We need an underwater humanoid torso for remote work trials: two seven-axis arms that follow the operator's own arms, a stereo head, and a frame to hang it from our pool hoist. Divers do these jobs now, and we want to learn which of them a person at a desk can take over. It starts in the test pool and then goes into the sea, down to 50 m. We'll build about two a year. Aim for €100,000 each in parts and shop time.

Each arm should reach at least 700 mm from the shoulder, carry 3.6 kg (weighed in water) at full stretch, and turn its joints at 50 degrees a second or better. Between them, the hands must clamp the 19 mm bar handles of subsea tools (ISO 13628-8) and pick up loose things up to 100 mm wide. They mustn't drop anything if the power goes. The operator wants eyes spaced like a person's, a view 50 degrees to either side and 25 up and down, and a sight of each hand even when an arm blocks the head's view.

The surface station is fixed: an isolated 300 V supply good for 1200 W, Ethernet, and a stop button in its own loop. Pressing it must cut every drive, the arms must stay where they are, and the pictures must stay on. Somebody will tug the tether, so count on 200 N. Everything goes up on one hook, at no more than 85 kg in air, ready to dive. On deck it stands on a trolley with a 750 × 650 mm top.

## Design

**What 50 m and 3.6 kg ask for**

At 50 m the water presses with 5 bar. The payload weighs 35 N. At the claw's tool point, 240 + 300 + 88 + 263 = 891 mm from the lift axis, it asks 31 N m. With the arm's own weight in water I estimate 66 N m at the lift and 40.2 N m at upper roll and elbow. On deck, with oil and hoses, the estimates are 86 and 50.5 N m. The brakes must hold the deck case.

**Choices that shape the machine**

| Choice | Taken | Weighed against it |
|---|---|---|
| Inside of the joints | oil, 0.2 bar above the water | Dry: on a 50 mm seal track 5 bar pushes with 0.5 × 1963 = 980 N and loads the lip; with oil it is 39 N. Hydraulic: a valve for each axis and a power pack |
| Reducer | cup strain-wave gear, 120:1 | Planetary: several stages, a longer barrel, and backlash at the hand |
| Joint family | one pattern, two sizes | Size 17 everywhere: 40 N m rated, and the lift needs 66 |
| Wiring along the arms | cores inside the oil hoses | Two wet connectors a joint, 32 in all; the cost aim rules them out |
| Supply of the joints | 24 V, made once in the torso | The tether's 300 V on to every barrel: a converter in each, and a dangerous voltage in hoses that can be cut |
| Hands | one claw, one parallel gripper | Two alike: a claw closes on an arc and pushes loose things out; a light parallel gripper holds a tool bar poorly |

**Sixteen joints from one pattern**

Each barrel holds, from the output back, a lip seal, a crossed roller bearing, the gear, a frameless motor, a pin brake, and a 40 mm driver board over the output's encoder magnet. Shoulder barrels are 78 mm, all others 68 mm.

| Axes | Needed, N m | Motor × 120 × 0.7, N m | Peak | Brake |
|---|---|---|---|---|
| swing, lift | 66 at the lift, less at the swing | 0.77: 64 rated | 107 | 0.95 × 120 = 114 |
| upper roll, elbow | 40.2 | 0.48: 40 rated | 70 | 0.56 × 120 = 67 |
| forearm roll, wrist | 12 from the payload (35 N × 351 mm), plus the hand | 0.36: 30 rated | 70 | 67 |
| neck | under 6 (4 kg head, 152 mm above the tilt axis) | 0.36: 30 rated | 70 | 67 |

Pitch barrels sit in forks, with one cheek on the output and the other on a polymer bush around the cover. With the lift axis upright, the 86 N m acts across it. Over the 85 mm from roller bearing to bush that is about 1 kN, or 2.7 MPa on the bush. The 50 mm upper-arm tube sees about 15 MPa at its row of hub screws.

**Two hands for two jobs**

The claw's screw pulls a crosshead with 1200 N. Each jaw gets 600 N on a 33.5 mm lever, which gives about 480 N before friction on a 19 mm handle in the vee, 42 mm from the pivot. The crosshead runs on two 10 mm rods, so uneven jaws don't bend the screw. A pin brake sits behind the motor and takes 13 mm of the palm's length.

The gripper's 8 N m drives two 62 mm links through a gear pair: 8 / 2 / 0.062 = 65 N a pad. Holding 35 N takes a friction of 0.27, hence rubber pads. Its motor has a brake.

**Dry rooms for eyes and computer**

Cameras, converter and computer can't live in oil, so they get dry housings. The electronics tube, 160 mm outside with a 10 mm wall, sees 0.5 × 160 / 20 = 4 MPa. Its lid takes 7.7 kN. The converter sits on the foot and gives its heat to the water. The head's eyes are 66 mm apart. A camera pod on each forearm is meant to watch the hand, but the wrist is in its way.

**Frame and tether**

Posts of 30 mm square tube stand on a 630 × 560 mm base of 40 mm tube. Four eyes lead to one hook. If only two carried the 85 kg, each would see about 450 N; DIN 580 allows an M8 eye some 950 N at up to 45 degrees. The tether is gripped in a gland on the rear bridge, so its pull doesn't reach the sockets.

**How two a year are made**

No mould or casting die pays at this volume. Most parts are turned, milled, laser-cut or sawn, and each joint's nose and output have their bearing and seal seats turned in one setting.

| Pieces | Material | Process |
|---|---|---|
| Joint housings, forks, palms, fingers | aluminium 6061-T6 | milled from block or plate |
| Noses, covers, link tubes, electronics housing | 6061-T6 | turned, then drilled; covers and link tubes also milled |
| Head shell and face | 6061-T6 | turned, then milled |
| Shoulder plates, deck | 6061-T6 | laser-cut, seats bored |
| Outputs, motor shafts, outer ring nuts | stainless 316 | turned |
| Inner ring nuts | 7075-T6, which doesn't gall on the stainless outputs | turned |
| Gripper gears; claw links | phosphor bronze | hobbed; milled |
| Frame tubes; bridge, shelf, ring, guard | stainless 316 | sawn; laser-cut; welded |
| Pod bodies, trunnion bushes | acetal | turned |
| Windows; grip pads | acrylic; NBR | turned; laser-cut |

Aluminium rather than titanium serves the cost aim. Zinc anodes on the guard, shoulder plates and hands protect the mixed metals.

Strain-wave gears, bearings, motors, brakes, seals, cameras, converter, compensators, hose tails and screws are bought.

**One hose chain an arm**

The 24 V and CAN trunk runs from the electronics housing to a spring compensator, then through 12 mm bore hoses from barrel to barrel. A tap feeds each joint's board. The gripper's dry can gets a thin cable through potted penetrators. The neck branches off the left compensator.

Opening the stop loop drops the drive contactor and drains the drives' rail, and the brakes close. Computer and cameras are fed ahead of the contactor.

**Putting it together and getting back in**

Each joint is built and closed on the bench. The frame is welded, then takes compensators, neck, head and swing joints. The arms grow outward from the shoulder. The hoses go on when a whole limb stands, and at the end the oil is drawn in under vacuum.

For service, one bolt frees the front rod with its guard and four screws free the electronics housing. Once unplugged, it slides out forward with neck and arms in place.

**Check against the brief**

| Target | Verdict |
|---|---|
| 3.6 kg at full stretch | Missed by 3 % as a continuous load: 66 N m estimated at the lift, 64 rated. Inside the peak of 107; the time it can be held is to be tested. Rigid foam on the forearm, proof against 5 bar, must lift off the missing 2 N m and what the hand's camera adds, also for upper roll and elbow, whose 40.2 N m is just over the 40 rated; its volume is to be worked out from the arm weighed in water |
| Follow the operator's arms | Missed low down and straight ahead: seven axes each, but the lift stops 33 degrees short of hanging and, with the swing turned forward, 33 degrees short of straight ahead. The hoses under the arm must be led clear of the yoke |
| Reach 700 mm | Met: 778 mm with the gripper, 819 mm at the claw's vee |
| 50 degrees a second | Met joint by joint: 60 at the shoulders, 75 elsewhere. All at once under load, within an arm's 12 A, is to be tested |
| 19 mm handle | Met by the vee, about 480 N before friction |
| 100 mm objects | Met: the pads open 123 mm |
| Grip without power | Not shown yet: each hand has a brake, whose holding torque is still to be specified. The claw's screw, with its 5 degree lead angle, would slip back if friction fell under about 0.09, and a dropped tool can hit a diver, so its motor has a pin brake like the joints', which holds in oil. Without any friction, 1200 N on the 2 mm lead and the 26:1 gearbox ask 1200 × 0.002 / 6.28 / 26 = 0.015 N m of it; the gripper's brake must hold 8 / 100 = 0.08 N m. The grip is to be tested wet |
| Eyes, view | Met: 66 mm apart, ±60 and ±30 degrees for the ±50 and ±25 asked |
| Sight of each hand | Missed: the pod camera sits 68 mm off the forearm's axis and 63 mm behind the wrist's pitch axis, so its line to a hand bent 45 degrees away runs through the pitch barrel. With the wrist straight, the yaw barrel covers the grip. The pods must move on to the hands, past both barrels; focus and view are to be tested |
| 50 m | Open: window about 9 MPa, where acrylic breaks at about 70 but creeps; tube 4 MPa, where 6061-T6 yields at 240; windows, lids and seals to be pressure-tested |
| 1200 W | Met: arms held to 12 A each, neck 7.5 A, control 3 A; 34.5 × 24 = 828 W, or about 920 W from the tether if the converter is 90 % efficient |
| Ethernet | Met up to 100 m of cable, the limit for copper; the tether's length is to be asked of the buyer |
| Stop | Drives cut and pictures kept: met by the wiring. Arms held: the brakes bear 114 / 86 = 1.33 times the deck load, and the stop is to be tested on deck, with foam and hand cameras fitted, since they add to the 86 |
| 200 N on the tether | Bridge about 105 MPa, where 316 yields at 205; the gland's grip is to be tested |
| 85 kg | About 70 kg of pieces plus 5 kg of oil, hoses and cables; to be weighed with foam and hand cameras |
| Trolley | Met: 630 × 560 mm on a 750 × 650 mm top |
| €100,000, two a year | Process suits the volume; not costed, so parts and shop time must be priced before release |

Trade-offs, and what stays open:

- A brake stop from full speed puts an estimated 114 / 0.7 = 163 N m on shoulder gears that bear 191 for a moment. A slip clutch that slips late can break a gear and drop the arm, so I give up some holding torque: at 1.1 N m the shoulders' would let 189 N m through, and they are set to 0.95, the others to 0.56. Each clutch needs setting and testing.
- The model below doesn't have the foam and the hand cameras yet, and it can't be released before both are right.
- Deck work with a payload is limited by motor heat.
- Joint ranges are controller limits; only the claw has a hard stop. An overrun can tear a hose, so the other joints need stops too, which aren't in the model yet.
- The arms can't hang closer than 33 degrees to vertical, because the hoses meet the yoke.
- The claw needs 16 mm at 3 mm/s, over 5 s, to close fully.
- The link screws leave only about 1 mm of wall to the oil in the shoulder and pitch housings. A drill's point would take much of it, so the holes need flat bottoms, and each housing a leak test.
- A cut hose opens a whole arm's oil to the water, and on the left the neck's too. Guard sleeves over the hoses are still to be drawn.

design.py (build123d, millimetres) builds the pieces and their assembly, and ends with product, the parts list, where each made piece names the folder of its shop programs. Its other words: bodies: what moves as one, the first standing still; joins: how the copies of a body hold; joints: a tree, each at 0 in the pose drawn; stops: copies that meet at the end of a range; loops: pins that close a linkage; couples: gears, screws, belts and cables; cables: drawn only; order: each copy with the way it comes from, and how far; show: about six seconds of the product at work; yearly: how many are made in a year; spec: the ratings, loads, sizes and flows of such a product; drives: what moves each axis; tools: tool points with their payload. Part 1 of 5:

FILE: design.py
"""Underwater humanoid torso: two seven-axis oil-filled arms, a stereo head on a pan-tilt neck, and a lifting frame."""

import math
from collections import defaultdict
from dataclasses import dataclass
from functools import cache

from build123d import *


# ---------------------------------------------------------------- fits and threads
SLIP = 0.04  # a spigot or bonded seat is this much under its bore
RUN = 0.05  # play of a pin in its eye
TIGHT = 0.01  # a ball bearing's journal, k5
CENTRE = 0.01  # play of the seats that centre gear, bearings and roll hubs, H6/h5
PRESS = 0.02  # a dowel's hole
JIG_PLAY = 0.1  # over dowels whose holes are drilled in a jig
SEAM_GAP = 0.15  # a seam stays open, so that the screws clamp what lies inside
LID_PLAY = 0.16  # of a large lid, which its O-ring centres
LEAD = 0.5  # lead-in chamfer
PITCH = {2.5: 0.45, 3: 0.5, 4: 0.7, 5: 0.8, 6: 1, 8: 1.25, 10: 1, 12: 1.5, 14: 1.5, 32: 1.5}  # from M10 on, fine threads
CLEAR = {2.5: 2.9, 3: 3.4, 4: 4.5, 5: 5.5, 6: 6.6, 8: 9, 12: 13}
CAP_HEAD = {2.5: (4.5, 2), 3: (5.5, 2.5), 4: (7, 3), 5: (8.5, 4), 6: (10, 5)}  # ISO 4762: across, key
CORD, BIG_CORD = 1.5, 2  # O-rings
GLAND = {CORD: (1.15, 2.1), BIG_CORD: (1.5, 2.6)}  # their recess: deep, wide

# ---------------------------------------------------------------- frame
POST, BASE_TUBE, TUBE_WALL, TUBE_R, FLOOD_HOLE = 30, 40, 2, 3, 6
POST_X, POST_Y, POST_TOP, POST_CAP = 190, 190, 512, 8
CAP_SPIGOT, CAP_PLAY = 8, 0.6  # inside the post, so that the whole stud of the lifting eye is in thread
HOOK = (-30, 0, 1270)  # where the four slings meet
BASE_W, BASE_D = 630, 560
LOW_RAIL_Z = 165
RAIL_LENGTH = 2 * POST_X - POST
SHOULDER_PLATE, SHOULDER_PLATE_W, SHOULDER_PLATE_TOP, PLATE_BOLT_Y = 10, 130, 550, 45
HOSE_WINDOW, HOSE_WINDOW_Z = (80, 105), 255
BRIDGE_T, BRIDGE_Z, BRIDGE_LEG_X, BRIDGE_LEG_W, GUIDE_X, GUIDE_Z, GUIDE_D, GUIDE_BORE = 6, 447, 90, 30, 108, 490, 46, 32.5
BRIDGE_HOLE, TIE_HOLES = 10, (5, 11, 432)  # three for cable ties over each leg: across, apart, height
TETHER_GLAND, TETHER_PCD = (32, 12, 16), 12  # thread, its length, height
SLEEVE_D, SLEEVE_BORE, SHIM = 10, 7, 1.6  # where a bolt crosses a tube, and over the deck
CAGE_Y, CAGE_R, ROD_R, ROD_D, CAGE_SHEET = -82, 118, 108, 12, 4
RING_Z, RING_BORE, RING_SLOTS, ROD_PLAY, ROD_FLAT = 428, 198, (7, 15, 35), 0.3, 1  # slots: wide, degrees from a side rod, degrees long
SHELF_Z = 92  # so low that the electronics housing slides out forward under the neck, sockets and all
DECK_TOP, DECK_T = POST_TOP - POST - SHIM, 10
GUARD_Z, GUARD_W, GUARD_H, GUARD_RIM, GUARD_LAP = 238, 250, 92, 9, 18
ANODE_D, ANODE_T = 48, 12
SMALL_ANODE, PLATE_ANODE, PALM_ANODE, GRIP_ANODE = (24, 8), (0, 80), (-37, -25), (78, 14)  # behind each shoulder plate, and on each hand
COMPENSATOR_D, COMPENSATOR_H, COMPENSATOR_TOP, COMPENSATOR_FOOT = 76, 150, 400, 46
COMPENSATOR_SCREWS = (25, 125)  # below its top
MANIFOLD = (62, 24)  # the chamber over the ports, where the trunk passes from socket to hose
COMPENSATOR_PORT_DEPTH, COMPENSATOR_PORTS = 15, ((0, -18, 12), (-20, 12, 10), (20, 12, 10))  # x, y, thread: one for the trunk cable, two for hoses
FILL_COUPLING = (22, -14)  # the oil is drawn in here under vacuum, which leaves no air in any joint

# ---------------------------------------------------------------- dry electronics housing
CAN_D, CAN_BORE, CAN_L, CAN_CAP, CAN_SPIGOT, CAN_PCD, CAN_SCREWS = 160, 140, 200, 12, 6, 152, 8
CAN_FOOT_PCD, SOCKET_R = 124, 52
# Each kind of line has its own shell and key, so no plug mates with a socket of another kind: thread, sleeve, insert
SOCKET_KINDS = {"Power socket": (14, 22, "3 contacts, earth first, 600 V 10 A"), "Stop socket": (10, 15, "2 contacts, 24 V"), "Trunk socket": (12, 20, "12 contacts, 24 V 20 A and CAN"),
                "Bulkhead socket": (12, 17, "8 contacts, Ethernet with PoE"), "Head socket": (12, 18.5, "16 contacts, two Ethernet lines with PoE, and 2 for the leak probe")}
LID_LINES = {"tether power": (40, "Power socket"), "tether stop": (73, "Stop socket"), "right trunk": (107, "Trunk socket"), "left trunk": (140, "Trunk socket"),
             "left pod": (220, "Bulkhead socket"), "head": (253, "Head socket"), "tether data": (287, "Bulkhead socket"), "right pod": (320, "Bulkhead socket")}  # angle on the lid
RELIEF_AT, FOOT_EARTH, LEAK_PROBE, CAN_PROBE = (0, -25), (-20, -52), (20, 8, 3), (22, -52)
SHEET = 2  # tray and camera carrier
TRAY_W, TRAY_H, TRAY_FOOT, TRAY_SCREWS = 116, 160, 20, ((-20, 12), (20, 12))
CONVERTER, CONVERTER_HOLES = (117, 61, 13), (106, 50)
COMPUTER, COMPUTER_HOLES, COMPUTER_Z = (100, 72, 24), (92, 64), -72
FUSE_BOARD, FUSE_BOARD_HOLES, FUSE_BOARD_Z = (100, 60), (92, 52), -88
CONTACTOR, CONTACTOR_HOLES, CONTACTOR_Z = (56, 30, 36), 46, -140
STANDOFF = 10
INPUT_FUSE, INPUT_FUSE_AT, INPUT_FUSE_SCREWS, EARTH_AT, LUG_T = (50, 16, 18), (-29, -22), 30, (0, -34), 1

# ---------------------------------------------------------------- arms: distances along them, and the pose
SWING_Z, LIFT_OFFSET = 372, 50
UPPER_ARM, FOREARM = 240, 300
TUBE_D, TUBE_BORE, TUBE_FLOOR, UPPER_TUBE, LOWER_TUBE = 50, 38, 5, 24.5, 54
TUBE_LOBE, LOBE_ROOT = 11, 5.2  # two lobes in the bore hold the dowels of the roll hub
BOLT_SQUARE, LINK_DOWEL, LINK_DOWEL_R = 20, 6, 15.5  # four M5 and two dowels join one link to the next
DOWEL, DOWEL_DEPTH = 5, 5.5  # they carry the torque from output to cheek, and from cheek to base
CHEEK, CHEEK_R, REBATE, FORK_T, FORK_W = 8, 30, 1.5, 10, 50
FORK_BLEND, FORK_HORN = 14, 15  # the base of a long fork sweeps up into its cheeks
SHORT_REACH, LONG_REACH, YOKE_REACH = 38, 65, 40  # from a joint's axis to its fork's base
FORK_SCREWS, FORK_DOWELS = (-10, 0, 10), (-19.5, 19.5)
YOKE_SCREWS, YOKE_DOWELS, YOKE_SPAN = (14, 38, 62, 86), (26, 74), (4, 96)
#        swing, lift, upper roll, elbow, forearm roll, wrist pitch, wrist yaw
POSE = {"left": (0, 113, 0, 0, 4, 2, -4), "right": (0, 113, 0, 0, 0, 7, 5)}


# ---------------------------------------------------------------- joint modules
@dataclass(frozen=True)
class Size:
    """A joint module. z runs from the output to the cover, and is 0 on the link's axis; the hose ports look along +y."""

    gear: int  # size of the cup strain-wave gear
    barrel: float
    spline: float  # circular spline: outside
    spline_t: float
    cup: float  # flexspline: outside
    cup_face: float  # z of its boss
    cup_boss: float
    cup_pcd: float
    cup_holes: int  # for M5
    cup_pilot: float
    wave_hub: tuple  # wave generator with its Oldham coupling: across its hub, whole length, end from the flexspline's face
    tie_pcd: float
    bearing: tuple  # crossed roller bearing: bore, outside
    track: float  # the output's seal track
    screw: float  # the output's screws
    screw_pcd: float
    dowels: int  # between those screws
    stator: float
    rotor: float
    pad_angle: float  # where the link leaves, from +x
    flange_pcd: float  # of the nose that bolts to a plate

    face = property(lambda s: s.bearing_z - NUT_T - SEAL_T - 0.5)  # of the nose
    output = property(lambda s: s.face - OUTPUT_GAP)
    bearing_z = property(lambda s: s.cup_face - INNER_THREAD - ROLLER_T)
    thread = property(lambda s: s.bearing[1] + 1)  # of the outer ring's nut
    seal = property(lambda s: s.bearing[1] + 3)  # the lip seal's seat
    seam = property(lambda s: s.cup_face - 1)  # between nose and housing
    spline_z = property(lambda s: SPLINE_BACK - s.spline_t)
    cup_seat = property(lambda s: s.cup_face - FRICTION_SHIM)  # the output's face
    wave_end = property(lambda s: s.cup_face + s.wave_hub[2])
    pad = property(lambda s: s.barrel / 2 + 6)
    port = property(lambda s: s.barrel / 2 + 9)


ARM = Size(17, 68, 60, 6.5, 44, -25, 27, 19, 6, 10, (18, 20.7, 32.5), 54, (30, 55), 40, 4, 30, 2, 48, 28, 0, 82)
SHOULDER = Size(20, 78, 70, 7.5, 52, -27, 32, 24, 8, 16, (21, 21.5, 33.5), 62, (40, 65), 50, 5, 32, 3, 54, 33, 40, 92)
OUTPUT_GAP, OUTPUT_PILOT = 2, 16
SPLINE_HOLES, PIN, PIN_L = 16, 3.5, 20  # hardened pins carry the circular spline's torque
SPLINE_PINS, SPLINE_PIN_DEPTH, NECK_PINS, NECK_PIN_DEPTH = (90, 270), 6.5, (22.5, 157.5, 202.5, 337.5), 10.5  # angles, and depths in the housing
SEAL_T, ROLLER_T, CUP_BOSS_T, FRICTION_SHIM = 5, 10, 3, 0.15
NUT_T, NUT_PITCH, NUT_WALL, INNER_THREAD, RELIEF, SPANNER_HOLE = 4, 0.75, (5, 4.5), 3, 1.2, 2  # a ring nut clamps each ring of the roller bearing; wall of the inner and the outer one
SPLINE_BACK, WEB, STATOR_Z, ROTOR_Z, SHIELD_Z, HOUSING_END, COVER_Z = 2, (7, 10), (11, 31), (14.5, 29.5), (32, 37), 40, 45
SHORT_MOTOR, ROTOR_HUB, STRONG_JOINTS = 5, 20, ("swing", "lift", "upper roll", "elbow")  # the other joints have a motor shorter by so much, which lightens the wrists
WEB_HUB, OIL_HOLE, OIL_PCD, BLEED_Z, BLEED_FLAT = (25, 12), 3, 36, -19, 0.3  # the hub lies inside the winding heads: across, its end
BALL_BEARING, BALL_Z, BALL_LIP = (12, 21, 5), (8, 31), 19  # 6801
END_PLAY = 0.1  # behind the rear bearing, which floats in the shield
BALL_SEAT, BALL_JOURNAL = BALL_BEARING[1] + 2 * CENTRE, BALL_BEARING[0] + TIGHT
WAVE_BORE, WAVE_Z, ROTOR_BORE, BRAKE_BORE, SHAFT_BORE, FLAT = 10, (-7, 7.5), 14, 8, 4.5, 0.6  # the wave generator's seat ends at the shaft's shoulder
CUP_RIM, WAVE_SHIM = 1.5, 16  # z of the flexspline's rim; a shim ring sets the hub of size 20 off that shoulder
BRAKE_D, BRAKE_END, BRAKE_PCD = 36, 50, 31
MOTOR_SHAFT_END = BRAKE_END - 4
SPACER, BOARD_D, BOARD_T, BOARD_NOTCH = 6, 40, 1.6, (12, 4)
ENCODER_ROD, MAGNET, MAGNET_TOP, ROD_BUSH = 3, (8, 3.5), 4, 3  # the magnet's top stands so far over the face that carries the board
ROD_Z = (-34, BRAKE_END + MAGNET_TOP)
BOSS_D, BOSS_BORE, BOSS_FLOOR, BOSS_END = 47, 42, 63, 68
BUSH_D, BUSH_FLANGE = 51, 0.8
RING_CHEEK_Z = COVER_Z + BUSH_FLANGE + 0.5
TIE_ANGLES, TIE_SEAT, TIE_L = (0, 45, 135, 180, 225, 315), 41.5, 55
PORT_X, PORT_Z, PORT_BOSS_W, PORT_BOSS_Z, KEEL_Z, PORT_BORE, WIRE_WAY, PAD_W, BLEND = 11, 21, 38, 11, -12, 6, 29, 48, 8.5  # under a roll barrel the boss runs on as a keel
WIRE_WINDOW = 24  # in shield and cover
PORT_STUD, LINER = 8, (8.1, 11, 15.3)  # DIN 3852 M10 x 1; the liner's top, shoulder and end under the port's face
PORT_HEX, PORT_WAY, BARB = (13, 5), 6, 0.3  # a hose tail: its hexagon, the way for oil and cores, the height of its barbs
SOCKET_STUD = 12
HUB_L, HUB_BORE, HUB_GAP, COLLAR = 14, 24, 0.5, 1.5  # a roll output reaches into its link tube, and its collar seats on the tube's mouth
HUB_SCREWS, HUB_DOWEL_R, HUB_DOWEL_L = range(30, 360, 60), 16, 12  # angles of its screws; two dowels along the axis carry its torque
UPPER_NECK = UPPER_ARM - SHORT_REACH - FORK_T - (SHOULDER.pad + UPPER_TUBE - ARM.output)
LOWER_NECK = FOREARM - LONG_REACH - FORK_T - (ARM.pad + LOWER_TUBE - ARM.output)
HOSE, FITTING_L, ELBOW_H, ELBOW_L, ELBOW_R, CABLE, SOCKET_L = 17, 22, 17, 26, 7, 9, 34
HOSE_BORE, HOSE_GRIP, CLAMP = 12, 16, (7, 0.6, 3)  # the hose goes so far on to its tail; its ear clamp: wide, thick, the ear's height

# ---------------------------------------------------------------- head and camera pods
HEAD_D, HEAD_BORE, HEAD_L, HEAD_FLOOR, HEAD_PCD, HEAD_SCREWS = 146, 124, 92, 8, 136, 8
FACE_D, FACE_T, FACE_SPIGOT, HEAD_AHEAD, HEAD_ABOVE = 155, 16, 6, 34, 104  # from the saddle's foot
EYE_X, EYE_D, WINDOW_D, WINDOW_T, MASK_T = 33, 40, 48, 6, 5
MASK_SCREWS = ((-61, 0), (-33, 28.5), (33, 28.5), (61, 0), (33, -28.5), (-33, -28.5))
SADDLE_W, SADDLE_T, SADDLE_H, SADDLE_SCREW, SADDLE_GRIP = 144, 40, 62, 12, 14
CAMERA, CAMERA_SCREWS, CAMERA_BACK = (29, 42, 22), (-32, -50), -61  # square, long, lens
CAMERA_PLUG, POD_PLUG, POD_PLUG_X = (14, 16, 15), (7, 10, 8), 14  # right-angle plugs on the cameras' backs
CARRIER_W, CARRIER_L, CARRIER_FOOT, CARRIER_SCREWS = 96, 52, 20, ((-10, 12), (10, 12))
POD_D, POD_WAIST, POD_STEPS, POD_BORE, BEZEL_T, BEZEL_PCD = 66, 54, (56, 100, 126), 44, 8, 58
POD_CAP, POD_FLOOR, POD_CAP_PCD, POD_REAR_BORE, POD_LEDGE = 12, 16, 52, 42, (3, 7)  # the rear cap, and with its spigot; the ledge behind the camera: high, long
POD_OFFSET, POD_ANGLE, POD_FRONT, POD_CAMERA = 68, 22, 104, 70
HEAD_TEST_PORT, HEAD_PROBE, POD_TEST_PORT = (0, 30), (0, -52), (0, 16)  # each dry housing is proved under vacuum before a dive
CUSHION, CUSHION_GAP = 41, 1.2  # an O-ring presses the camera against the window
CRADLE_Z, CRADLE_W, CRADLE_SCREWS, STRAP_W, STRAP_SCREW = (5, 47), 74, (11, 20.5), 8, 33.5

# ---------------------------------------------------------------- hands; x runs from the wrist yaw axis
HAND_PLATE, EYE_PLAY, JAW_PIN, HAND_BORE, HAND_WALL, HAND_SPIGOT = 6, 0.3, 6, 42, 7, 3
HAND_MOTOR_D, HAND_MOTOR_PCD, HAND_SHAFT, HAND_SEAL, HAND_SEAL_T = 40, 30, 10, 18, 4
MOTOR_PILOT, SPIGOT_LEAD, BUSH_WALL = 5, 0.8, 1  # every wet pivot runs in a polymer bush
PALM_W, PALM_H, PALM_CORNER, PALM_X, PALM_SCREWS = 112, 80, 16, (46, 52, 101, 114), (94, 26)
PALM_POCKET, PALM_WALL, PALM_FLOOD = (11, 40.5, 36), 3, (22, 29)  # y from and to, z; they flood through the lid
CLAW_MOTOR_L, SCREW_D, SCREW_STUD, NUT_D, NUT_L = 41, 8, 8, 10, (12, 16)  # the motor's brake takes 13 of its length
NUT_FLANGE, NUT_FLATS, NUT_PCD, NUT_BOSS, NUT_BOSS_BLEND = 24, 12, 18, 25, 8.5  # the nut's flange is screwed to a boss of the crosshead
CLAW_PIVOT, CLAW_LEVER, CLAW_LINK, CROSSHEAD_PIN, LINK_PIN, LEVER_PIN, LINK_T = (151, 45), (-6, -33), 22, 13, 5, 8, 10
GUIDE_ROD, GUIDE_ROD_L, GUIDE_ROD_Y, GUIDE_BUSH_L, GUIDE_BOSS = 10, 55, 29, 20, 17  # the crosshead runs on two rods
CROSSHEAD_T, CROSSHEAD_H = 12, 20
JAW_GAP, JAW_LENGTH, WEB_Y, WEB_X, WEB_SCREWS = 42, 130, -7, (18, 82), (28, 72)
WEB_WINDOWS = ((28, 11, 10), (57, 26, 16))  # x, long, high
PALM_STEP, PALM_PLATE_SCREW, PALM_MIDDLE_SCREW = JAW_GAP + 2 * HAND_PLATE + EYE_PLAY, (107.5, 34), (110.5, 0)
CLAW_OPEN, CLAW_RANGE = 6, 28  # degrees of each jaw
HANDLE_NOTCH = (40, 8, 11.5)  # x, half width, depth from the middle line: a vee for a 19 mm handle, ISO 13628-8
GEAR_TEETH, GEAR_MODULE, GEAR_T, BACKLASH, KEY, KEYWAY_R = 23, 1.5, 10, 0.1, 3, 6.4
GEAR_HUB, GEAR_PIN, GEAR_PIN_R, DRIVE_EYE = 16, 4, 11.5, 22  # the gear's hub goes through its link and takes the whole key; a dowel drives the link
GRIP_PIVOT, GRIP_OFFSET, GRIP_LINK = (76, GEAR_TEETH * GEAR_MODULE / 2), (-21, 18), 62
GUIDE_EYE, GUIDE_RELIEF = 12, 1  # a guide link's shank lies so much below its eyes
GRIP_BACK_T, GRIP_Z, GRIP_SCREW_Y, GRIP_CAN_D, GRIP_CAN_PCD, GRIP_MOTOR_L = 8, (-35, 27), 19, 56, 50, 40
GRIP_DOWEL, GRIP_DOWEL_DEPTH, GEAR_COVER_T = 3, 4.5, 4
FINGER_X, FINGER_T, FINGER_H, FINGER_SCREWS = (-12, 68), 8, (50, 20), ((9, -11), (9, 11))
FINGER_HOLES = ((34, 8), (54, 6))  # x, diameter
FINGER_POCKET = (33, 26, 16, 2.5)  # in its back: x, long, wide, deep
GRIP_PAD_X, GRIP_PAD_T = 16, 1.5
GRIP_OPEN = 96  # degrees of each link
GLAND_Z, GLAND_SEAT, GLAND_L, GRIP_TEST_Z = 12, 26.5, 16, 34  # the penetrator and the test port in the motor can


# ================================================================ sketch and hole features
class Profile(BaseSketchObject):
    """A closed outline through (x, y). A third number treats that corner: a chamfer if positive, a radius if negative."""

    def __init__(self, *points, mode=Mode.ADD):
        corners = []
        for before, here, after in zip(points[-1:] + points[:-1], points, points[1:] + points[:1]):
            p, size = Vector(*here[:2]), here[2] if len(here) > 2 else 0
            u, v = (Vector(*before[:2]) - p).normalized(), (Vector(*after[:2]) - p).normalized()
            half = math.radians(u.get_angle(v)) / 2
            back = size if size >= 0 else -size / math.tan(half)
            crown = p + (u + v).normalized() * (size - size / math.sin(half)) if size < 0 else None
            corners.append((p + u * back, crown, p + v * back))
        edges = []
        for (a, crown, b), following in zip(corners, corners[1:] + corners[:1]):
            if (a - b).length > 1e-6:
                edges.append(Edge.make_line(a, b) if crown is None else Edge.make_three_point_arc(a, crown, b))
            edges.append(Edge.make_line(b, following[0]))
        face = Face(Wire(edges))
        super().__init__(face if face.normal_at().Z > 0 else -face, mode=mode)


class Belt(BaseSketchObject):
    """The outline round circles (x, y, r), listed anticlockwise. A radius of 0 is a sharp corner."""

    def __init__(self, *circles, mode=Mode.ADD):
        rim = lambda c, a: Vector(c[0] + c[2] * math.cos(a), c[1] + c[2] * math.sin(a))
        pairs = list(zip(circles, circles[1:] + circles[:1]))
        out = [math.atan2(b[1] - a[1], b[0] - a[0]) - math.acos((a[2] - b[2]) / math.dist(a[:2], b[:2])) for a, b in pairs]
        edges = []
        for (a, b), start, end in zip(pairs, out[-1:] + out[:-1], out):
            if a[2]:
                edges.append(Edge.make_three_point_arc(rim(a, start), rim(a, start + (end - start) % math.tau / 2), rim(a, end)))
            edges.append(Edge.make_line(rim(a, end), rim(b, end)))
        super().__init__(Face(Wire(edges)), mode=mode)


class Drilled(BasePartObject):
    """A hole down from the workplane, as steps of (diameter, depth); sunk: the mouth of a 90 degree countersink."""

    def __init__(self, *steps, sunk=0):
        rim, top = [(0, 0)], 0
        if sunk:
            rim, top = rim + [(sunk / 2, 0)], (sunk - steps[0][0]) / 2
        for d, depth in steps:
            rim, top = rim + [(d / 2, -top), (d / 2, -depth)], depth
        wire = Wire.make_polygon([(r, 0, z) for r, z in rim + [(0, -top)]])
        super().__init__(Solid.revolve(Face(wire), 360, Axis.Z), mode=Mode.SUBTRACT)


def tapped(d, depth):
    """The steps of a blind tapped hole: the thread, and the core hole under it."""
    return (d, depth), (round(d - PITCH[d], 2), round(depth + 1.5 * PITCH[d] + 0.1, 1))


def test_port(wall, depth=7):
    """M6, for a sealing screw."""
    Drilled((6, depth), (5, wall))


def countersink(d):
    return round(2.24 * d, 2)


def counterbore(d, depth):
    return CAP_HEAD[d][0] + (0.5 if d < 4 else 1), depth


def recess(d, z, way=-1, cord=CORD):
    """Points from the face z into a bore d, through the recess for its O-ring."""
    deep, wide = GLAND[cord]
    return (d / 2 + deep, z, 0.3), (d / 2 + deep, z + way * wide), (d / 2, z + way * wide)


def top(z):
    return Plane.XY.offset(z)


def under(z):
    return Plane((0, 0, z), x_dir=(1, 0, 0), z_dir=(0, 0, -1))


def facing(point, normal):
    return Plane(point, z_dir=normal)


def polar(r, angle):
    return r * math.cos(math.radians(angle)), r * math.sin(math.radians(angle))


def radial(r, angle, z):
    """The plane that touches a cylinder about z; its x runs round the cylinder."""
    return Plane((*polar(r, angle), z), x_dir=(*polar(1, angle + 90), 0), z_dir=(*polar(1, angle), 0))


def circle_of(pcd, count, start=0):
    return [polar(pcd / 2, start + 360 * k / count) for k in range(count)]


def grid(w, h):
    return [(x * w / 2, y * h / 2) for x in (-1, 1) for y in (-1, 1)]


def both_sides(x, y):
    return [(x, -y), (x, y)]


def both_sides_x(x, y):
    return [(-x, y), (x, y)]


def ties(s, angles=TIE_ANGLES):
    return [polar(s.tie_pcd / 2, a) for a in angles]


def mirrored(spots):
    """The same places, as seen from underneath."""
    return [(x, -y) for x, y in spots]


def cup_screws(s):
    """Turned so that none lies in line with a screw of the output's other face."""
    return circle_of(s.cup_pcd, s.cup_holes, 7.5)


def output_dowels(s):
    return circle_of(s.screw_pcd, s.dowels, 30)


SOCKETS = [polar(SOCKET_R, a) for a, _ in LID_LINES.values()]
LINK_BOLTS = grid(BOLT_SQUARE, BOLT_SQUARE)
LINK_DOWELS, TUBE_DOWELS = both_sides_x(LINK_DOWEL_R, 0), both_sides(0, LINK_DOWEL_R)
HUB_DOWELS = both_sides_x(HUB_DOWEL_R, 0)
NUT_SCREWS = both_sides(0, NUT_PCD / 2)
LINK_TAP = tapped(5, 8.5)


# ================================================================ joint modules: made pieces
def barrel_outline(s, pad, boss):
    """The barrel's section, with the flat pad for its link and the boss for its ports."""
    turn = lambda x, y: tuple(Vector(x, y).rotate(Axis.Z, s.pad_angle))[:2]
    half, a = PORT_BOSS_W / 2, math.radians(s.pad_angle)
    corner = min(half, (s.pad - s.port * math.sin(a)) / math.cos(a))
    pad_side = [turn(0, -PAD_W / 2), turn(s.pad, -PAD_W / 2), turn(s.pad, PAD_W / 2)]
    with BuildSketch() as sketch:
        Circle(s.barrel / 2)
        if pad and boss:
            Profile(*pad_side[:2 if s.pad_angle else 3], (corner, s.port), (-half, s.port), (-half, 0))
        elif pad:
            Profile(*pad_side, turn(0, PAD_W / 2))
        elif boss:
            Profile((half, 0), (half, s.port), (-half, s.port), (-half, 0))
        roots = [v for v in sketch.vertices() if abs(Vector(v).length - s.barrel / 2) < 1e-4 and any(e.geom_type == GeomType.LINE and e.distance_to(v) < 1e-4 for e in sketch.edges())]
        if roots:
            fillet(roots, BLEND)
    return sketch.sketch


def link_face():
    """Dowel holes and threads in the workplane, for the next link."""
    with Locations(*LINK_DOWELS):
        Drilled((LINK_DOWEL - PRESS, DOWEL_DEPTH))
    with Locations(*LINK_BOLTS):
        Drilled(*LINK_TAP)


def housing(s, pad):
    """The barrel: circular spline in front, a web for the motor bearing, the stator behind, and two hose ports."""
    boss = PORT_BOSS_Z if pad else KEEL_Z
    seat, ball, lip, stator = s.spline / 2, BALL_SEAT / 2, BALL_LIP / 2, s.stator / 2
    with BuildPart() as p:
        extrude(top(s.seam) * barrel_outline(s, pad, False), amount=boss - s.seam)
        extrude(top(boss) * barrel_outline(s, pad, True), amount=HOUSING_END - boss)
        with BuildSketch(Plane.XZ):
            Profile((0, s.seam - 1), (seat + 2, s.seam - 1), (seat + 2, s.seam), *recess(s.spline, s.seam, 1), (seat, SPLINE_BACK), (s.cup / 2 + 1, SPLINE_BACK),
                    (s.cup / 2 + 1, WEB[0]), (lip, WEB[0]), (lip, BALL_Z[0]), (ball, BALL_Z[0]), (ball, WEB_HUB[1], 0.3), (WEB_HUB[0] / 2, WEB_HUB[1]),
                    (WEB_HUB[0] / 2, WEB[1]), (stator - 2, WEB[1]), (stator - 2, STATOR_Z[0]),
                    (stator, STATOR_Z[0]), (stator, SHIELD_Z[0], 0.3), (seat, SHIELD_Z[0]), *recess(s.spline, HOUSING_END)[::-1],
                    (seat + 2, HOUSING_END), (seat + 2, HOUSING_END + 1), (0, HOUSING_END + 1))
        revolve(axis=Axis.Z, mode=Mode.SUBTRACT)
        with BuildSketch(top(SHIELD_Z[0])):  # the wires' way past the stator
            RectangleRounded(WIRE_WAY, seat - 2, 5, align=(Align.CENTER, Align.MIN))
        extrude(amount=PORT_Z - 5 - SHIELD_Z[0], mode=Mode.SUBTRACT)
        with Locations(top(WEB[1])), Locations(*circle_of(OIL_PCD, 2, 90)):  # oil and air pass the web
            Drilled((OIL_HOLE, WEB[1] - WEB[0]))
        with Locations(top(SHIELD_Z[0])), Locations(*ties(s)):
            Drilled((CLEAR[3], SHIELD_Z[0] - SPLINE_BACK))
        with Locations(under(SPLINE_BACK)), Locations(*mirrored(ties(s, SPLINE_PINS))):
            Drilled((PIN + RUN, SPLINE_PIN_DEPTH + 0.5))
        with Locations(radial(s.port, 90, PORT_Z)), Locations((-PORT_X, 0), (PORT_X, 0)):
            Drilled(*tapped(10, PORT_STUD + 1.5), (PORT_BORE, s.port - seat + 7))
        if pad:
            with Locations(radial(s.pad, s.pad_angle, 0)):
                link_face()
        else:  # a flat for the bleed screw on top, pins for the neck, and seats for the pod's cradle on either side
            with Locations(radial(s.barrel / 2 - BLEED_FLAT, 270, BLEED_Z)):
                Box(PAD_W, 4 * HOUSING_END, 1, align=(Align.CENTER, Align.CENTER, Align.MIN), mode=Mode.SUBTRACT)
                Drilled((4, s.barrel / 2 - seat))  # M4
            with Locations(top(SHIELD_Z[0])), Locations(*ties(s, NECK_PINS)):
                Drilled((PIN - PRESS, NECK_PIN_DEPTH))
            with Locations(*[radial(s.barrel / 2, 270 + side * POD_ANGLE, z) for side in (-1, 1) for z in CRADLE_SCREWS]):
                Drilled(*tapped(4, 7))
    return p.part


@cache
def make_shoulder_housing():
    """Its pad looks along +x, square to the block that it is milled from."""
    with BuildPart() as p:
        add(housing(SHOULDER, True), rotation=(0, 0, -SHOULDER.pad_angle))
    return p.part


@cache
def make_pitch_housing():
    return housing(ARM, True)


@cache
def make_roll_housing():
    return housing(ARM, False)


def outer_thread(s):
    """From the seal's shoulder to the roller bearing."""
    return s.face + SEAL_T + 0.2, s.bearing_z


def inner_thread(s):
    return s.cup_face - INNER_THREAD, s.cup_seat


def nose(s, flanged):
    """Carries the seal and the crossed roller bearing, whose outer ring a nut clamps to the shoulder; its spigot clamps the circular spline."""
    r, bore, spigot, flange = s.barrel / 2, (s.bearing[1] + CENTRE) / 2, (s.spline - CENTRE) / 2, s.flange_pcd / 2 + 6
    (start, end), thread_r = outer_thread(s), s.thread / 2
    outside = [((s.barrel - SLIP) / 2, s.face, LEAD), ((s.barrel - SLIP) / 2, s.face + DECK_T), (flange, s.face + DECK_T, LEAD), (flange, s.seam - 1, LEAD), (r, s.seam - 1)]
    with BuildPart() as p:
        with BuildSketch(Plane.XZ):
            Profile((s.seal / 2, s.face, LEAD), *(outside if flanged else [(r, s.face, 1)]), (r, s.seam - SEAM_GAP), (spigot, s.seam - SEAM_GAP), (spigot, s.spline_z, LEAD),
                    (s.cup / 2 + 1, s.spline_z, 0.3), (s.cup / 2 + 1, s.bearing_z + ROLLER_T), (bore, s.bearing_z + ROLLER_T), (bore, end + RELIEF),
                    (thread_r + 0.1, end + RELIEF), (thread_r + 0.1, end), (thread_r, end), (thread_r, start), (s.seal / 2, start))
        revolve(axis=Axis.Z)
        if s is ARM:  # lets the air out of the gear, under a roll barrel's bleed screw
            with Locations(radial(spigot, 270, BLEED_Z)):
                Drilled((CLEAR[4], spigot - s.cup / 2), sunk=CLEAR[4] + 1)
        with Locations(top(s.spline_z)):
            with Locations(*ties(s)):
                Drilled(*tapped(3, 10))
            with Locations(*ties(s, SPLINE_PINS)):
                Drilled((PIN + RUN, PIN_L - SPLINE_PIN_DEPTH - s.spline_t))
        if flanged:
            with Locations(top(s.seam - 1)), Locations(*circle_of(s.flange_pcd, 6)):
                Drilled((6, s.seam - 1 - s.face - DECK_T))  # M6
    return p.part


@cache
def make_swing_nose():
    return nose(SHOULDER, True)


@cache
def make_lift_nose():
    return nose(SHOULDER, False)


@cache
def make_arm_nose():
    return nose(ARM, False)


@cache
def make_pan_nose():
    return nose(ARM, True)


def output(s, hub):
    """Seal track, bearing journal, a thread for the inner ring's nut, and a face for the flexspline. It ends in a flange, or in a hub for a link tube."""
    track, journal, shoulder, back = s.track / 2, (s.bearing[0] - CENTRE) / 2, s.bearing[0] / 2 + 3.5, s.bearing_z + ROLLER_T
    root, pilot = s.bearing[0] / 2 - NUT_PITCH, (s.cup_pilot - CENTRE) / 2
    if hub:
        front = [(0, s.bearing_z - 1), (HUB_BORE / 2, s.bearing_z - 1), (HUB_BORE / 2, s.output - HUB_L, LEAD), (track, s.output - HUB_L, LEAD), (track, s.output),
                 (TUBE_D / 2, s.output, 0.3), (TUBE_D / 2, s.output + COLLAR, 0.3), (track, s.output + COLLAR)]
    else:
        front = [(0, s.output - 3), ((OUTPUT_PILOT - SLIP) / 2, s.output - 3, LEAD), ((OUTPUT_PILOT - SLIP) / 2, s.output), (track, s.output, LEAD)]
    with BuildPart() as p:
        with BuildSketch(Plane.XZ):
            Profile(*front, (track, s.bearing_z - 1, LEAD), (shoulder, s.bearing_z - 1), (shoulder, s.bearing_z), (journal, s.bearing_z), (journal, back - RELIEF),
                    (root, back - RELIEF), (root, back), (journal, back), (journal, s.cup_seat, LEAD), (pilot, s.cup_seat), (pilot, s.cup_face + 2, 0.3), (0, s.cup_face + 2))
        revolve(axis=Axis.Z)
        with Locations(top(s.cup_face + 2)):
            Drilled((ENCODER_ROD + 2 * CENTRE, s.cup_face + 2 - ROD_Z[0]), sunk=ENCODER_ROD + 0.6)
        with Locations(top(s.cup_seat)), Locations(*cup_screws(s)):
            Drilled(*tapped(5, 8.5))
        if hub:
            with Locations(*[radial(track, a, s.output - HUB_L / 2) for a in HUB_SCREWS]):
                Drilled((4, (s.track - HUB_BORE) / 2 + 1))  # M4
            with Locations(under(s.output - HUB_L)), Locations(*HUB_DOWELS):
                Drilled((LINK_DOWEL + RUN, HUB_DOWEL_L - DOWEL_DEPTH))
        else:
            with Locations(under(s.output)):
                with Locations(*circle_of(s.screw_pcd, 6)):
                    Drilled(*tapped(s.screw, 5.5 if s.screw == 4 else 9.5))
                with Locations(*mirrored(output_dowels(s))):
                    Drilled((DOWEL - PRESS, DOWEL_DEPTH))
    return p.part


@cache
def make_shoulder_output():
    return output(SHOULDER, False)


@cache
def make_pitch_output():
    return output(ARM, False)


@cache
def make_roll_output():
    return output(ARM, True)


def ring_nut(bore, wall, thread_outside):
    """Clamps one ring of the roller bearing; four holes take a pin spanner."""
    a, b = bore / 2, bore / 2 + wall
    with BuildPart() as p:
        with BuildSketch(Plane.XZ):
            Profile((a, 0, 0.3 * thread_outside), (b, 0, 0.3), (b, NUT_T, 0.3), (a, NUT_T, 0.3 * thread_outside))
        revolve(axis=Axis.Z)
        with Locations(top(NUT_T)), Locations(*circle_of(bore + wall, 4, 45)):
            Drilled((SPANNER_HOLE, NUT_T))
    return p.part


@cache
def make_outer_nut_17():
    return ring_nut(ARM.thread - 2 * NUT_WALL[1], NUT_WALL[1], True)


@cache
def make_outer_nut_20():
    return ring_nut(SHOULDER.thread - 2 * NUT_WALL[1], NUT_WALL[1], True)


@cache
def make_inner_nut_17():
    return ring_nut(ARM.bearing[0], NUT_WALL[0], False)


@cache
def make_inner_nut_20():
    return ring_nut(SHOULDER.bearing[0], NUT_WALL[0], False)


def shield(s):
    """Holds the rear motor bearing and the brake; a window lets the wires through."""
    r, ball, (front, back) = (s.spline - CENTRE) / 2, BALL_SEAT / 2, SHIELD_Z
    lip = BALL_Z[1] + BALL_BEARING[2] + END_PLAY
    with BuildPart() as p:
        with BuildSketch(Plane.XZ):
            Profile((ball, front, 0.3), (r, front, LEAD), (r, back, 0.3), (BALL_LIP / 2, back), (BALL_LIP / 2, lip), (ball, lip))
        revolve(axis=Axis.Z)
        with BuildSketch(top(back)):
            with Locations((0, BRAKE_D / 2)):
                RectangleRounded(WIRE_WINDOW, s.spline / 2 - 3.5 - BRAKE_D / 2, 3.5, align=(Align.CENTER, Align.MIN))
        extrude(amount=front - back, mode=Mode.SUBTRACT)
        with Locations(top(back)):
            with Locations(*ties(s)):
                Drilled((CLEAR[3], back - front))
            with Locations(*circle_of(BRAKE_PCD, 2)):
                Drilled((2.5, back - front))  # M2.5
            if s is ARM:
                with Locations(*ties(s, NECK_PINS)):
                    Drilled((PIN + JIG_PLAY, back - front))
    return p.part


@cache
def make_shoulder_shield():
    return shield(SHOULDER)


@cache
def make_arm_shield():
    return shield(ARM)


def cover(s, neck=0):
    """Closes the barrel and houses brake and board. It is the trunnion of a pitch joint, or the neck that carries the next fork."""
    spigot, end, floor = (s.spline - SLIP) / 2, neck or BOSS_END, neck - 12 if neck else BOSS_FLOOR
    with BuildPart() as p:
        with BuildSketch(Plane.XZ):
            Profile((0, floor), (BOSS_BORE / 2, floor), (BOSS_BORE / 2, SHIELD_Z[1], LEAD), (spigot, SHIELD_Z[1], 0.3), (spigot, HOUSING_END + SEAM_GAP),
                    (s.barrel / 2, HOUSING_END + SEAM_GAP), (s.barrel / 2, COVER_Z, 1), (BOSS_D / 2, COVER_Z), (BOSS_D / 2, end, LEAD if neck else -3), (0, end))
        revolve(axis=Axis.Z)
        with BuildSketch(under(SHIELD_Z[1])):  # the wires' way in
            RectangleRounded(WIRE_WINDOW, s.spline / 2 - 3.5, 3.5, align=(Align.CENTER, Align.MAX))
        extrude(amount=SHIELD_Z[1] - (COVER_Z - 2), mode=Mode.SUBTRACT)
        with Locations(top(COVER_Z)), Locations(*ties(s)):
            Drilled(counterbore(3, COVER_Z - TIE_SEAT), (CLEAR[3], COVER_Z - SHIELD_Z[1]))
        if neck:
            with Locations(under(SHIELD_Z[1])), Locations(*ties(s, NECK_PINS)):
                Drilled((PIN + RUN, PIN_L - NECK_PIN_DEPTH + SHIELD_Z[0] - SHIELD_Z[1] + 0.3))
        with Locations(top(end)):
            if neck:
                link_face()
            else:
                Drilled((6, BOSS_END - BOSS_FLOOR))  # M6 bleed plug
    return p.part


@cache
def make_shoulder_cover():
    return cover(SHOULDER)


@cache
def make_pitch_cover():
    return cover(ARM)


@cache
def make_upper_neck():
    return cover(ARM, UPPER_NECK)


@cache
def make_lower_neck():
    return cover(ARM, LOWER_NECK)


@cache
def make_motor_shaft():
    """Hollow; flats drive the wave generator and the brake."""
    wave, ball, rotor, brake, bore = (WAVE_BORE - 2 * CENTRE) / 2, BALL_JOURNAL / 2, (ROTOR_BORE - SLIP) / 2, (BRAKE_BORE - SLIP) / 2, SHAFT_BORE / 2
    shoulder, rear = BALL_Z[0] + BALL_BEARING[2], SHIELD_Z[1]
    with BuildPart() as p:
        with BuildSketch(Plane.XZ):
            Profile((bore, WAVE_Z[0]), (wave, WAVE_Z[0], 0.4), (wave, WAVE_Z[1]), (ball, WAVE_Z[1], 0.3), (ball, shoulder), (rotor, shoulder), (rotor, ROTOR_Z[0] - 1),
                    (8, ROTOR_Z[0] - 1), (8, ROTOR_Z[0]), (rotor, ROTOR_Z[0]), (rotor, BALL_Z[1], 0.3), (ball, BALL_Z[1]), (ball, rear, 0.3), (brake, rear),
                    (brake, MOTOR_SHAFT_END, 0.4), (bore, MOTOR_SHAFT_END))
        revolve(axis=Axis.Z)
        for d, (start, end) in ((WAVE_BORE, WAVE_Z), (BRAKE_BORE, (rear, MOTOR_SHAFT_END))):
            with Locations((0, d / 2 - FLAT, start)):
                Box(d, 2, end - start, align=(Align.CENTER, Align.MIN, Align.MIN), mode=Mode.SUBTRACT)
    return p.part


@cache
def make_encoder_rod():
    """Bonded into the output while that lies open; a bush in the motor shaft steadies its other end."""
    r, length = ENCODER_ROD / 2, ROD_Z[1] - ROD_Z[0]
    with BuildPart() as p:
        with BuildSketch(Plane.XZ):
            Profile((0, 0), (r, 0, 0.3), (r, length, 0.3), (0, length))
        revolve(axis=Axis.Z)
    return p.part


@cache
def make_driver_board():
    with BuildPart() as p:
        with BuildSketch():
            Circle(BOARD_D / 2)
            with Locations((0, BOARD_D / 2)):  # the leads pass here
                RectangleRounded(BOARD_NOTCH[0], 2 * BOARD_NOTCH[1], 1, mode=Mode.SUBTRACT)
            with Locations(*circle_of(BRAKE_PCD, 2)):
                Circle(1.35, mode=Mode.SUBTRACT)
        extrude(amount=BOARD_T)
    return p.part


@cache
def make_trunnion_bush():
    bore, seat = (BOSS_D + 0.25) / 2, (BUSH_D + 0.08) / 2
    with BuildPart() as p:
        with BuildSketch(Plane.XZ):
            Profile((bore, -BUSH_FLANGE, LEAD), (CHEEK_R - 1, -BUSH_FLANGE), (CHEEK_R - 1, 0), (seat, 0), (seat, CHEEK, LEAD), (bore, CHEEK))
        revolve(axis=Axis.Z)
    return p.part


# ================================================================ links and forks
def tube_blank(length):
    """A link tube as it leaves the lathe: the hub's seat with its O-ring's recess, and a bore between the lobes."""
    seat, shoulder, bore = ARM.track + CENTRE, length - HUB_L - HUB_GAP, HUB_DOWEL_R - TUBE_LOBE / 2 - 0.5
    with BuildPart() as p:
        with BuildSketch(Plane.XZ):
            Profile((0, 0), (TUBE_D / 2, 0, 1), (TUBE_D / 2, length, LEAD), *recess(seat, length), (seat / 2, shoulder), (bore, shoulder), (bore, TUBE_FLOOR), (0, TUBE_FLOOR))
        revolve(axis=Axis.Z)
    return p.part


def link_tube(length):
    """Bolts to a barrel's pad; the next roll joint's hub sits in its mouth. The seat carries the bending, and two dowels the torque.
    An O-ring at each end and sealing screws keep it dry inside."""
    seat, shoulder, (deep, wide) = (ARM.track + CENTRE) / 2, length - HUB_L - HUB_GAP, GLAND[CORD]
    with BuildPart() as p:
        add(tube_blank(length))
        with BuildSketch(top(shoulder)) as pocket:
            Circle(TUBE_BORE / 2)
            with Locations(*HUB_DOWELS):
                Circle(TUBE_LOBE / 2, mode=Mode.SUBTRACT)
            fillet(pocket.vertices().filter_by(lambda v: abs(v.Y) > 1), LOBE_ROOT)
        extrude(amount=TUBE_FLOOR - shoulder, mode=Mode.SUBTRACT)
        with Locations(top(shoulder)), Locations(*HUB_DOWELS):
            Drilled((LINK_DOWEL - PRESS, DOWEL_DEPTH))
        with BuildSketch():  # the groove for the O-ring against the pad
            Circle(ARM.track / 2 + wide)
            Circle(ARM.track / 2, mode=Mode.SUBTRACT)
        extrude(amount=deep, mode=Mode.SUBTRACT)
        with Locations(under(0)):
            with Locations(*TUBE_DOWELS):
                Drilled((LINK_DOWEL + JIG_PLAY, TUBE_FLOOR))
            with Locations(*LINK_BOLTS):
                Drilled((CLEAR[5], TUBE_FLOOR))
        with Locations(*[radial(TUBE_D / 2, a, length - HUB_L / 2) for a in HUB_SCREWS]):
            Drilled((CLEAR[4], TUBE_D / 2 - seat + 1), sunk=countersink(4))
    return p.part


@cache
def make_upper_tube():
    return link_tube(UPPER_TUBE)


@cache
def make_lower_tube():
    return link_tube(LOWER_TUBE)


def fork_ends(s):
    return s.output - REBATE, RING_CHEEK_Z + REBATE


def edge_holes(ends, rows):
    """Planes on both end faces of a fork's base, one for each row."""
    return [facing((x, y, FORK_T / 2), (way, 0, 0)) for x, way in zip(ends, (-1, 1)) for y in rows]


def fork_base(horns):
    """x lies along the joint's axis; z looks into the fork."""
    (a, b), tip = fork_ends(ARM), FORK_T + FORK_HORN
    inside = [(b, tip), (b - REBATE, tip), (b - REBATE, FORK_T, -FORK_BLEND), (a + REBATE, FORK_T, -FORK_BLEND), (a + REBATE, tip), (a, tip)]
    with BuildPart() as p:
        with BuildSketch(Plane.XZ):
            Profile((a, 0), (b, 0), *(inside if horns else [(b, FORK_T), (a, FORK_T)]))
        extrude(amount=FORK_W / 2, both=True)
        with Locations(top(FORK_T)):
            with Locations(*LINK_DOWELS):
                Drilled((LINK_DOWEL + JIG_PLAY, FORK_T))
            with Locations(*LINK_BOLTS):
                Drilled(counterbore(5, 5.2), (CLEAR[5], FORK_T))
        with Locations(*edge_holes((a, b), FORK_SCREWS)):
            Drilled(*tapped(5, 11))
        with Locations(*edge_holes((a, b), FORK_DOWELS)):
            Drilled((DOWEL - PRESS, DOWEL_DEPTH))
    return p.part


@cache
def make_fork_base():
    return fork_base(False)


@cache
def make_long_fork_base():
    return fork_base(True)


def output_holes(s, thickness):
    """Pilot, dowels and six countersunk screws for an output flange that lies against z = thickness."""
    with Locations(under(0)), Locations(*circle_of(s.screw_pcd, 6)):
        Drilled((CLEAR[s.screw], thickness), sunk=countersink(s.screw))
    with Locations(top(thickness)):
        Drilled((OUTPUT_PILOT, thickness), sunk=OUTPUT_PILOT + 2 * LEAD)
        with Locations(*output_dowels(s)):
            Drilled((DOWEL + RUN, DOWEL_DEPTH - 0.5))


@cache
def make_yoke_base():
    """Turns with the swing output, which z looks at. x lies along the lift axis, which is at y = 0; y looks down."""
    a, b = fork_ends(SHOULDER)
    with BuildPart() as p:
        with BuildSketch():
            Profile((a, YOKE_SPAN[0]), (b, YOKE_SPAN[0]), (b, YOKE_SPAN[1]), (a, YOKE_SPAN[1]))
        extrude(amount=FORK_T)
        with Locations((0, LIFT_OFFSET)):
            output_holes(SHOULDER, FORK_T)
        with Locations(*edge_holes((a, b), YOKE_SCREWS)):
            Drilled(*tapped(5, 11))
        with Locations(*edge_holes((a, b), YOKE_DOWELS)):
            Drilled((DOWEL - PRESS, DOWEL_DEPTH))
    return p.part


def cheek(s, reach, ring):
    """One side of a fork, about the joint's axis. A rebate takes the end of the fork's base."""
    end, yoke = -reach - FORK_T, s is SHOULDER
    with BuildPart() as p:
        with BuildSketch():
            if yoke:
                Belt((0, 0, CHEEK_R + 2), (-reach, YOKE_SPAN[1] - 3, 5), (end, YOKE_SPAN[1] + 2, 0), (end, YOKE_SPAN[0] - 2, 0))
            else:
                Belt((0, 0, CHEEK_R), (end + 1, FORK_W / 2 - 1, 1), (end + 1, 1 - FORK_W / 2, 1))
        extrude(amount=CHEEK)
        with Locations((FORK_HORN * (reach == LONG_REACH) - reach, 0, 0 if ring else CHEEK)):
            Box(2 * FORK_T + FORK_HORN, 300, 2 * REBATE, align=(Align.MAX, Align.CENTER, Align.CENTER), mode=Mode.SUBTRACT)
        with Locations(top(CHEEK)), Locations(*[(end + FORK_T / 2, y) for y in (YOKE_SCREWS if yoke else FORK_SCREWS)]):
            Drilled((CLEAR[5], CHEEK))
        with Locations(top(CHEEK)), Locations(*[(end + FORK_T / 2, y) for y in (YOKE_DOWELS if yoke else FORK_DOWELS)]):
            Drilled((DOWEL + RUN, CHEEK))
        if ring:
            with Locations(under(0)):
                Drilled((BUSH_D, CHEEK), sunk=BUSH_D + 2 * LEAD)
        else:
            output_holes(s, CHEEK)
    return p.part


@cache
def make_yoke_drive_cheek():
    return cheek(SHOULDER, YOKE_REACH, False)


@cache
def make_yoke_ring_cheek():
    return cheek(SHOULDER, YOKE_REACH, True)


@cache
def make_short_drive_cheek():
    return cheek(ARM, SHORT_REACH, False)


@cache
def make_short_ring_cheek():
    return cheek(ARM, SHORT_REACH, True)


@cache
def make_long_drive_cheek():
    return cheek(ARM, LONG_REACH, False)

@cache
def make_long_ring_cheek():
    return cheek(ARM, LONG_REACH, True)


# ================================================================ head and pods
@cache
def make_head_shell():
    """z looks forward from the shell's mouth, y up."""
    r = HEAD_D / 2
    with BuildPart() as p:
        with BuildSketch(Plane.XZ):
            Profile((0, -HEAD_L), (r, -HEAD_L, -8), (r, 0, LEAD), *recess(HEAD_BORE, 0, cord=BIG_CORD), (HEAD_BORE / 2, HEAD_FLOOR - HEAD_L), (0, HEAD_FLOOR - HEAD_L))
        revolve(axis=Axis.Z)
        with Locations(*circle_of(HEAD_PCD, HEAD_SCREWS, 22.5)):
            Drilled(*tapped(4, 10))
        with Locations(under(-HEAD_L)):
            Drilled((12, HEAD_FLOOR))  # M12 x 1.5 bulkhead socket
            with Locations(*mirrored([HEAD_TEST_PORT])):
                test_port(HEAD_FLOOR)
        with Locations(*[radial(r, 270, side * SADDLE_SCREW - HEAD_AHEAD) for side in (-1, 1)]):
            Drilled(*tapped(5, 7.5))
    return p.part


@cache
def make_head_face():
    spigot, (deep, wide) = (HEAD_BORE - LID_PLAY) / 2, GLAND[CORD]
    with BuildPart() as p:
        with BuildSketch(Plane.XZ):
            Profile((0, -FACE_SPIGOT), (spigot, -FACE_SPIGOT, 1), (spigot, 0), (FACE_D / 2, 0, 1), (FACE_D / 2, FACE_T, -3), (0, FACE_T))
        revolve(axis=Axis.Z)
        with Locations(top(FACE_T)):
            with Locations((-EYE_X, 0), (EYE_X, 0)):
                Drilled((WINDOW_D + 2 * deep, wide), (WINDOW_D + 0.1, WINDOW_T), (EYE_D, FACE_T + FACE_SPIGOT), sunk=WINDOW_D + 2 * deep + 0.6)
            with Locations(*circle_of(HEAD_PCD, HEAD_SCREWS, 22.5)):
                Drilled(counterbore(4, 4.5), (CLEAR[4], FACE_T))
            with Locations(*MASK_SCREWS):
                Drilled(*tapped(3, 6))
        with Locations(under(-FACE_SPIGOT)), Locations(*[(x, -CAMERA[0] / 2 - SHEET - y) for x, y in CARRIER_SCREWS]):
            Drilled(*tapped(4, 7.5))
    return p.part


@cache
def make_head_mask():
    """Holds both windows on their seats."""
    with BuildPart() as p:
        with BuildSketch():
            Belt((EYE_X, 0, EYE_X + 1), (-EYE_X, 0, EYE_X + 1))
        extrude(amount=MASK_T)
        with Locations(top(MASK_T)):
            with Locations((-EYE_X, 0), (EYE_X, 0)):
                Drilled((EYE_D + 1, MASK_T), sunk=EYE_D + 7)
            with Locations(*MASK_SCREWS):
                Drilled((CLEAR[3], MASK_T), sunk=countersink(3))
    return p.part


@cache
def make_window():
    with BuildPart() as p:
        with BuildSketch(Plane.XZ):
            Profile((0, 0), (WINDOW_D / 2, 0, LEAD), (WINDOW_D / 2, WINDOW_T), (0, WINDOW_T))
        revolve(axis=Axis.Z)
    return p.part


@cache
def make_head_saddle():
    """About the head's axis, like the shell."""
    half, foot = SADDLE_W / 2, -HEAD_ABOVE
    with BuildPart() as p:
        with BuildSketch(top(-SADDLE_T / 2)):
            Profile((-half, foot, -4), (half, foot, -4), (half, foot + SADDLE_H, -2), (-half, foot + SADDLE_H, -2))
            Circle(HEAD_D / 2, mode=Mode.SUBTRACT)
        extrude(amount=SADDLE_T)
        with Locations(radial(HEAD_ABOVE, 270, 0)):
            link_face()
            with Locations((0, -SADDLE_SCREW), (0, SADDLE_SCREW)):
                Drilled(counterbore(5, HEAD_ABOVE - HEAD_D / 2 - SADDLE_GRIP), (CLEAR[5], HEAD_ABOVE - HEAD_D / 2 + 1))
    return p.part


def angle_sheet(width, length, foot):
    """A sheet along -z from 0 with y from -SHEET to 0, and a foot bent toward -y that lies against z = 0."""
    with BuildPart() as p:
        with BuildSketch(Plane.YZ):
            Profile((0, -length), (0, 0, -2 * SHEET), (-SHEET - foot, 0), (-SHEET - foot, -SHEET), (-SHEET, -SHEET, -SHEET), (-SHEET, -length))
        extrude(amount=width / 2, both=True)
    return p.part


@cache
def make_camera_carrier():
    with BuildPart() as p:
        add(angle_sheet(CARRIER_W, CARRIER_L, CARRIER_FOOT))
        with Locations(*[(x, -SHEET - y) for x, y in CARRIER_SCREWS]):
            Drilled((CLEAR[4], SHEET))
        with Locations(*[facing((x, 0, z + FACE_SPIGOT), (0, 1, 0)) for x in (-EYE_X, EYE_X) for z in CAMERA_SCREWS]):
            Drilled((CLEAR[3], SHEET))
    return p.part


@cache
def make_pod_body():
    """z looks forward from the mouth."""
    r, waist, (a, b, end) = POD_D / 2, POD_WAIST / 2, POD_STEPS
    step, ledge = -WINDOW_T - POD_CAMERA - CUSHION_GAP, POD_BORE / 2 - POD_LEDGE[0]
    with BuildPart() as p:
        with BuildSketch(Plane.XZ):
            Profile((r, -end, LEAD), (r, -b), (waist, -b), (waist, -a), (r, -a), (r, 0), *recess(WINDOW_D, 0)[:2], (WINDOW_D / 2 + 0.05, -GLAND[CORD][1]),
                    (WINDOW_D / 2 + 0.05, -WINDOW_T), (POD_BORE / 2, -WINDOW_T, LEAD), (POD_BORE / 2, step), (ledge, step), (ledge, step - POD_LEDGE[1]),
                    (POD_REAR_BORE / 2, step - POD_LEDGE[1]), *recess(POD_REAR_BORE, -end, 1)[::-1])
        revolve(axis=Axis.Z)
        with Locations(*circle_of(BEZEL_PCD, 6)):
            Drilled(*tapped(3, 9))
        with Locations(under(-end)), Locations(*circle_of(POD_CAP_PCD, 6)):
            Drilled(*tapped(3, 9))
    return p.part


@cache
def make_pod_cap():
    """Closes the pod's rear and carries its socket. z looks out, from the body's end."""
    spigot = (POD_REAR_BORE - LID_PLAY) / 2
    with BuildPart() as p:
        with BuildSketch(Plane.XZ):
            Profile((0, POD_CAP - POD_FLOOR), (spigot, POD_CAP - POD_FLOOR, SPIGOT_LEAD), (spigot, 0), (POD_D / 2, 0, LEAD), (POD_D / 2, POD_CAP, -3.5), (0, POD_CAP))
        revolve(axis=Axis.Z)
        with Locations(top(POD_CAP)):
            Drilled((12, POD_FLOOR))  # M12 x 1.5 bulkhead socket
            with Locations(POD_TEST_PORT):
                test_port(POD_FLOOR, 14)
            with Locations(*circle_of(POD_CAP_PCD, 6)):
                Drilled(counterbore(3, 3.5), (CLEAR[3], POD_CAP))
    return p.part


@cache
def make_pod_bezel():
    with BuildPart() as p:
        with BuildSketch(Plane.XZ):
            Profile((EYE_D / 2, 0), (POD_D / 2, 0), (POD_D / 2, BEZEL_T, 0.5), (EYE_D / 2, BEZEL_T, 3))
        revolve(axis=Axis.Z)
        with Locations(top(BEZEL_T)), Locations(*circle_of(BEZEL_PCD, 6)):
            Drilled((CLEAR[3], BEZEL_T))
    return p.part


@cache
def make_pod_cradle():
    """About the pod's axis; the forearm's axis lies at -y."""
    half = CRADLE_W / 2
    with BuildPart() as p:
        with BuildSketch(top(CRADLE_Z[0])):
            Profile((half, 0), (-half, 0), (-half, -14, -10), (-14, -34, -7), (-14, -42), (14, -42), (14, -34, -7), (half, -14, -10))
            Circle(POD_WAIST / 2, mode=Mode.SUBTRACT)
            with Locations((0, -POD_OFFSET)):
                Circle(ARM.barrel / 2, mode=Mode.SUBTRACT)
        extrude(amount=CRADLE_Z[1] - CRADLE_Z[0])
        with Locations(*[facing((0, 0.5 - POD_WAIST / 2, z), (0, 1, 0)) for z in CRADLE_SCREWS]):
            Drilled((CLEAR[4], POD_OFFSET - (POD_WAIST + ARM.barrel) / 2 + 1.5), sunk=countersink(4) + 2)
        with Locations(*[facing((x, 0, z), (0, 1, 0)) for x in (-STRAP_SCREW, STRAP_SCREW) for z in (CRADLE_Z[0] + STRAP_W / 2, CRADLE_Z[1] - STRAP_W / 2)]):
            Drilled(*tapped(3, 6.5))
    return p.part


@cache
def make_pod_strap():
    """Its feet stand 0.5 off the cradle, so that the screws squeeze the pod."""
    with BuildPart() as p:
        with BuildSketch() as sketch:
            Circle(POD_WAIST / 2 + 2.5)
            with Locations((0, 2.5)):
                Rectangle(CRADLE_W, 4)
            Circle(POD_WAIST / 2, mode=Mode.SUBTRACT)
            with Locations((0, 0.5)):
                Rectangle(2 * CRADLE_W, CRADLE_W, align=(Align.CENTER, Align.MAX), mode=Mode.SUBTRACT)
            fillet([v for v in sketch.vertices() if v.Y > 4 and abs(v.X) < STRAP_SCREW], 1.6)
        extrude(amount=STRAP_W / 2, both=True)
        with Locations(*[facing((x, 4.5, 0), (0, 1, 0)) for x in (-STRAP_SCREW, STRAP_SCREW)]):
            Drilled((CLEAR[3], 4))
    return p.part


# ================================================================ left claw
PALM_OUTLINE = [(y, z, PALM_CORNER) for y, z in ((-PALM_W / 2, -PALM_H / 2), (PALM_W / 2, -PALM_H / 2), (PALM_W / 2, PALM_H / 2), (-PALM_W / 2, PALM_H / 2))]
PALM_PORT_X = 62.5


def across(x, way=1):
    """The plane square to a hand's x, looking toward the tips or the wrist."""
    return Plane((x, 0, 0), x_dir=(0, 1, 0), z_dir=(way, 0, 0))


def claw_lever(angle):
    """The lever pin's x and y, and the crosshead's x, at this opening of the jaws."""
    x, y, _ = Vector(*CLAW_PIVOT) + Vector(*CLAW_LEVER).rotate(Axis.Z, angle)
    return x, y, x - math.sqrt(CLAW_LINK**2 - (y - CROSSHEAD_PIN) ** 2)


SCREW_END = claw_lever(CLAW_RANGE)[2] - NUT_L[0] / 2 + NUT_L[1]  # wide open, the nut meets the washer here
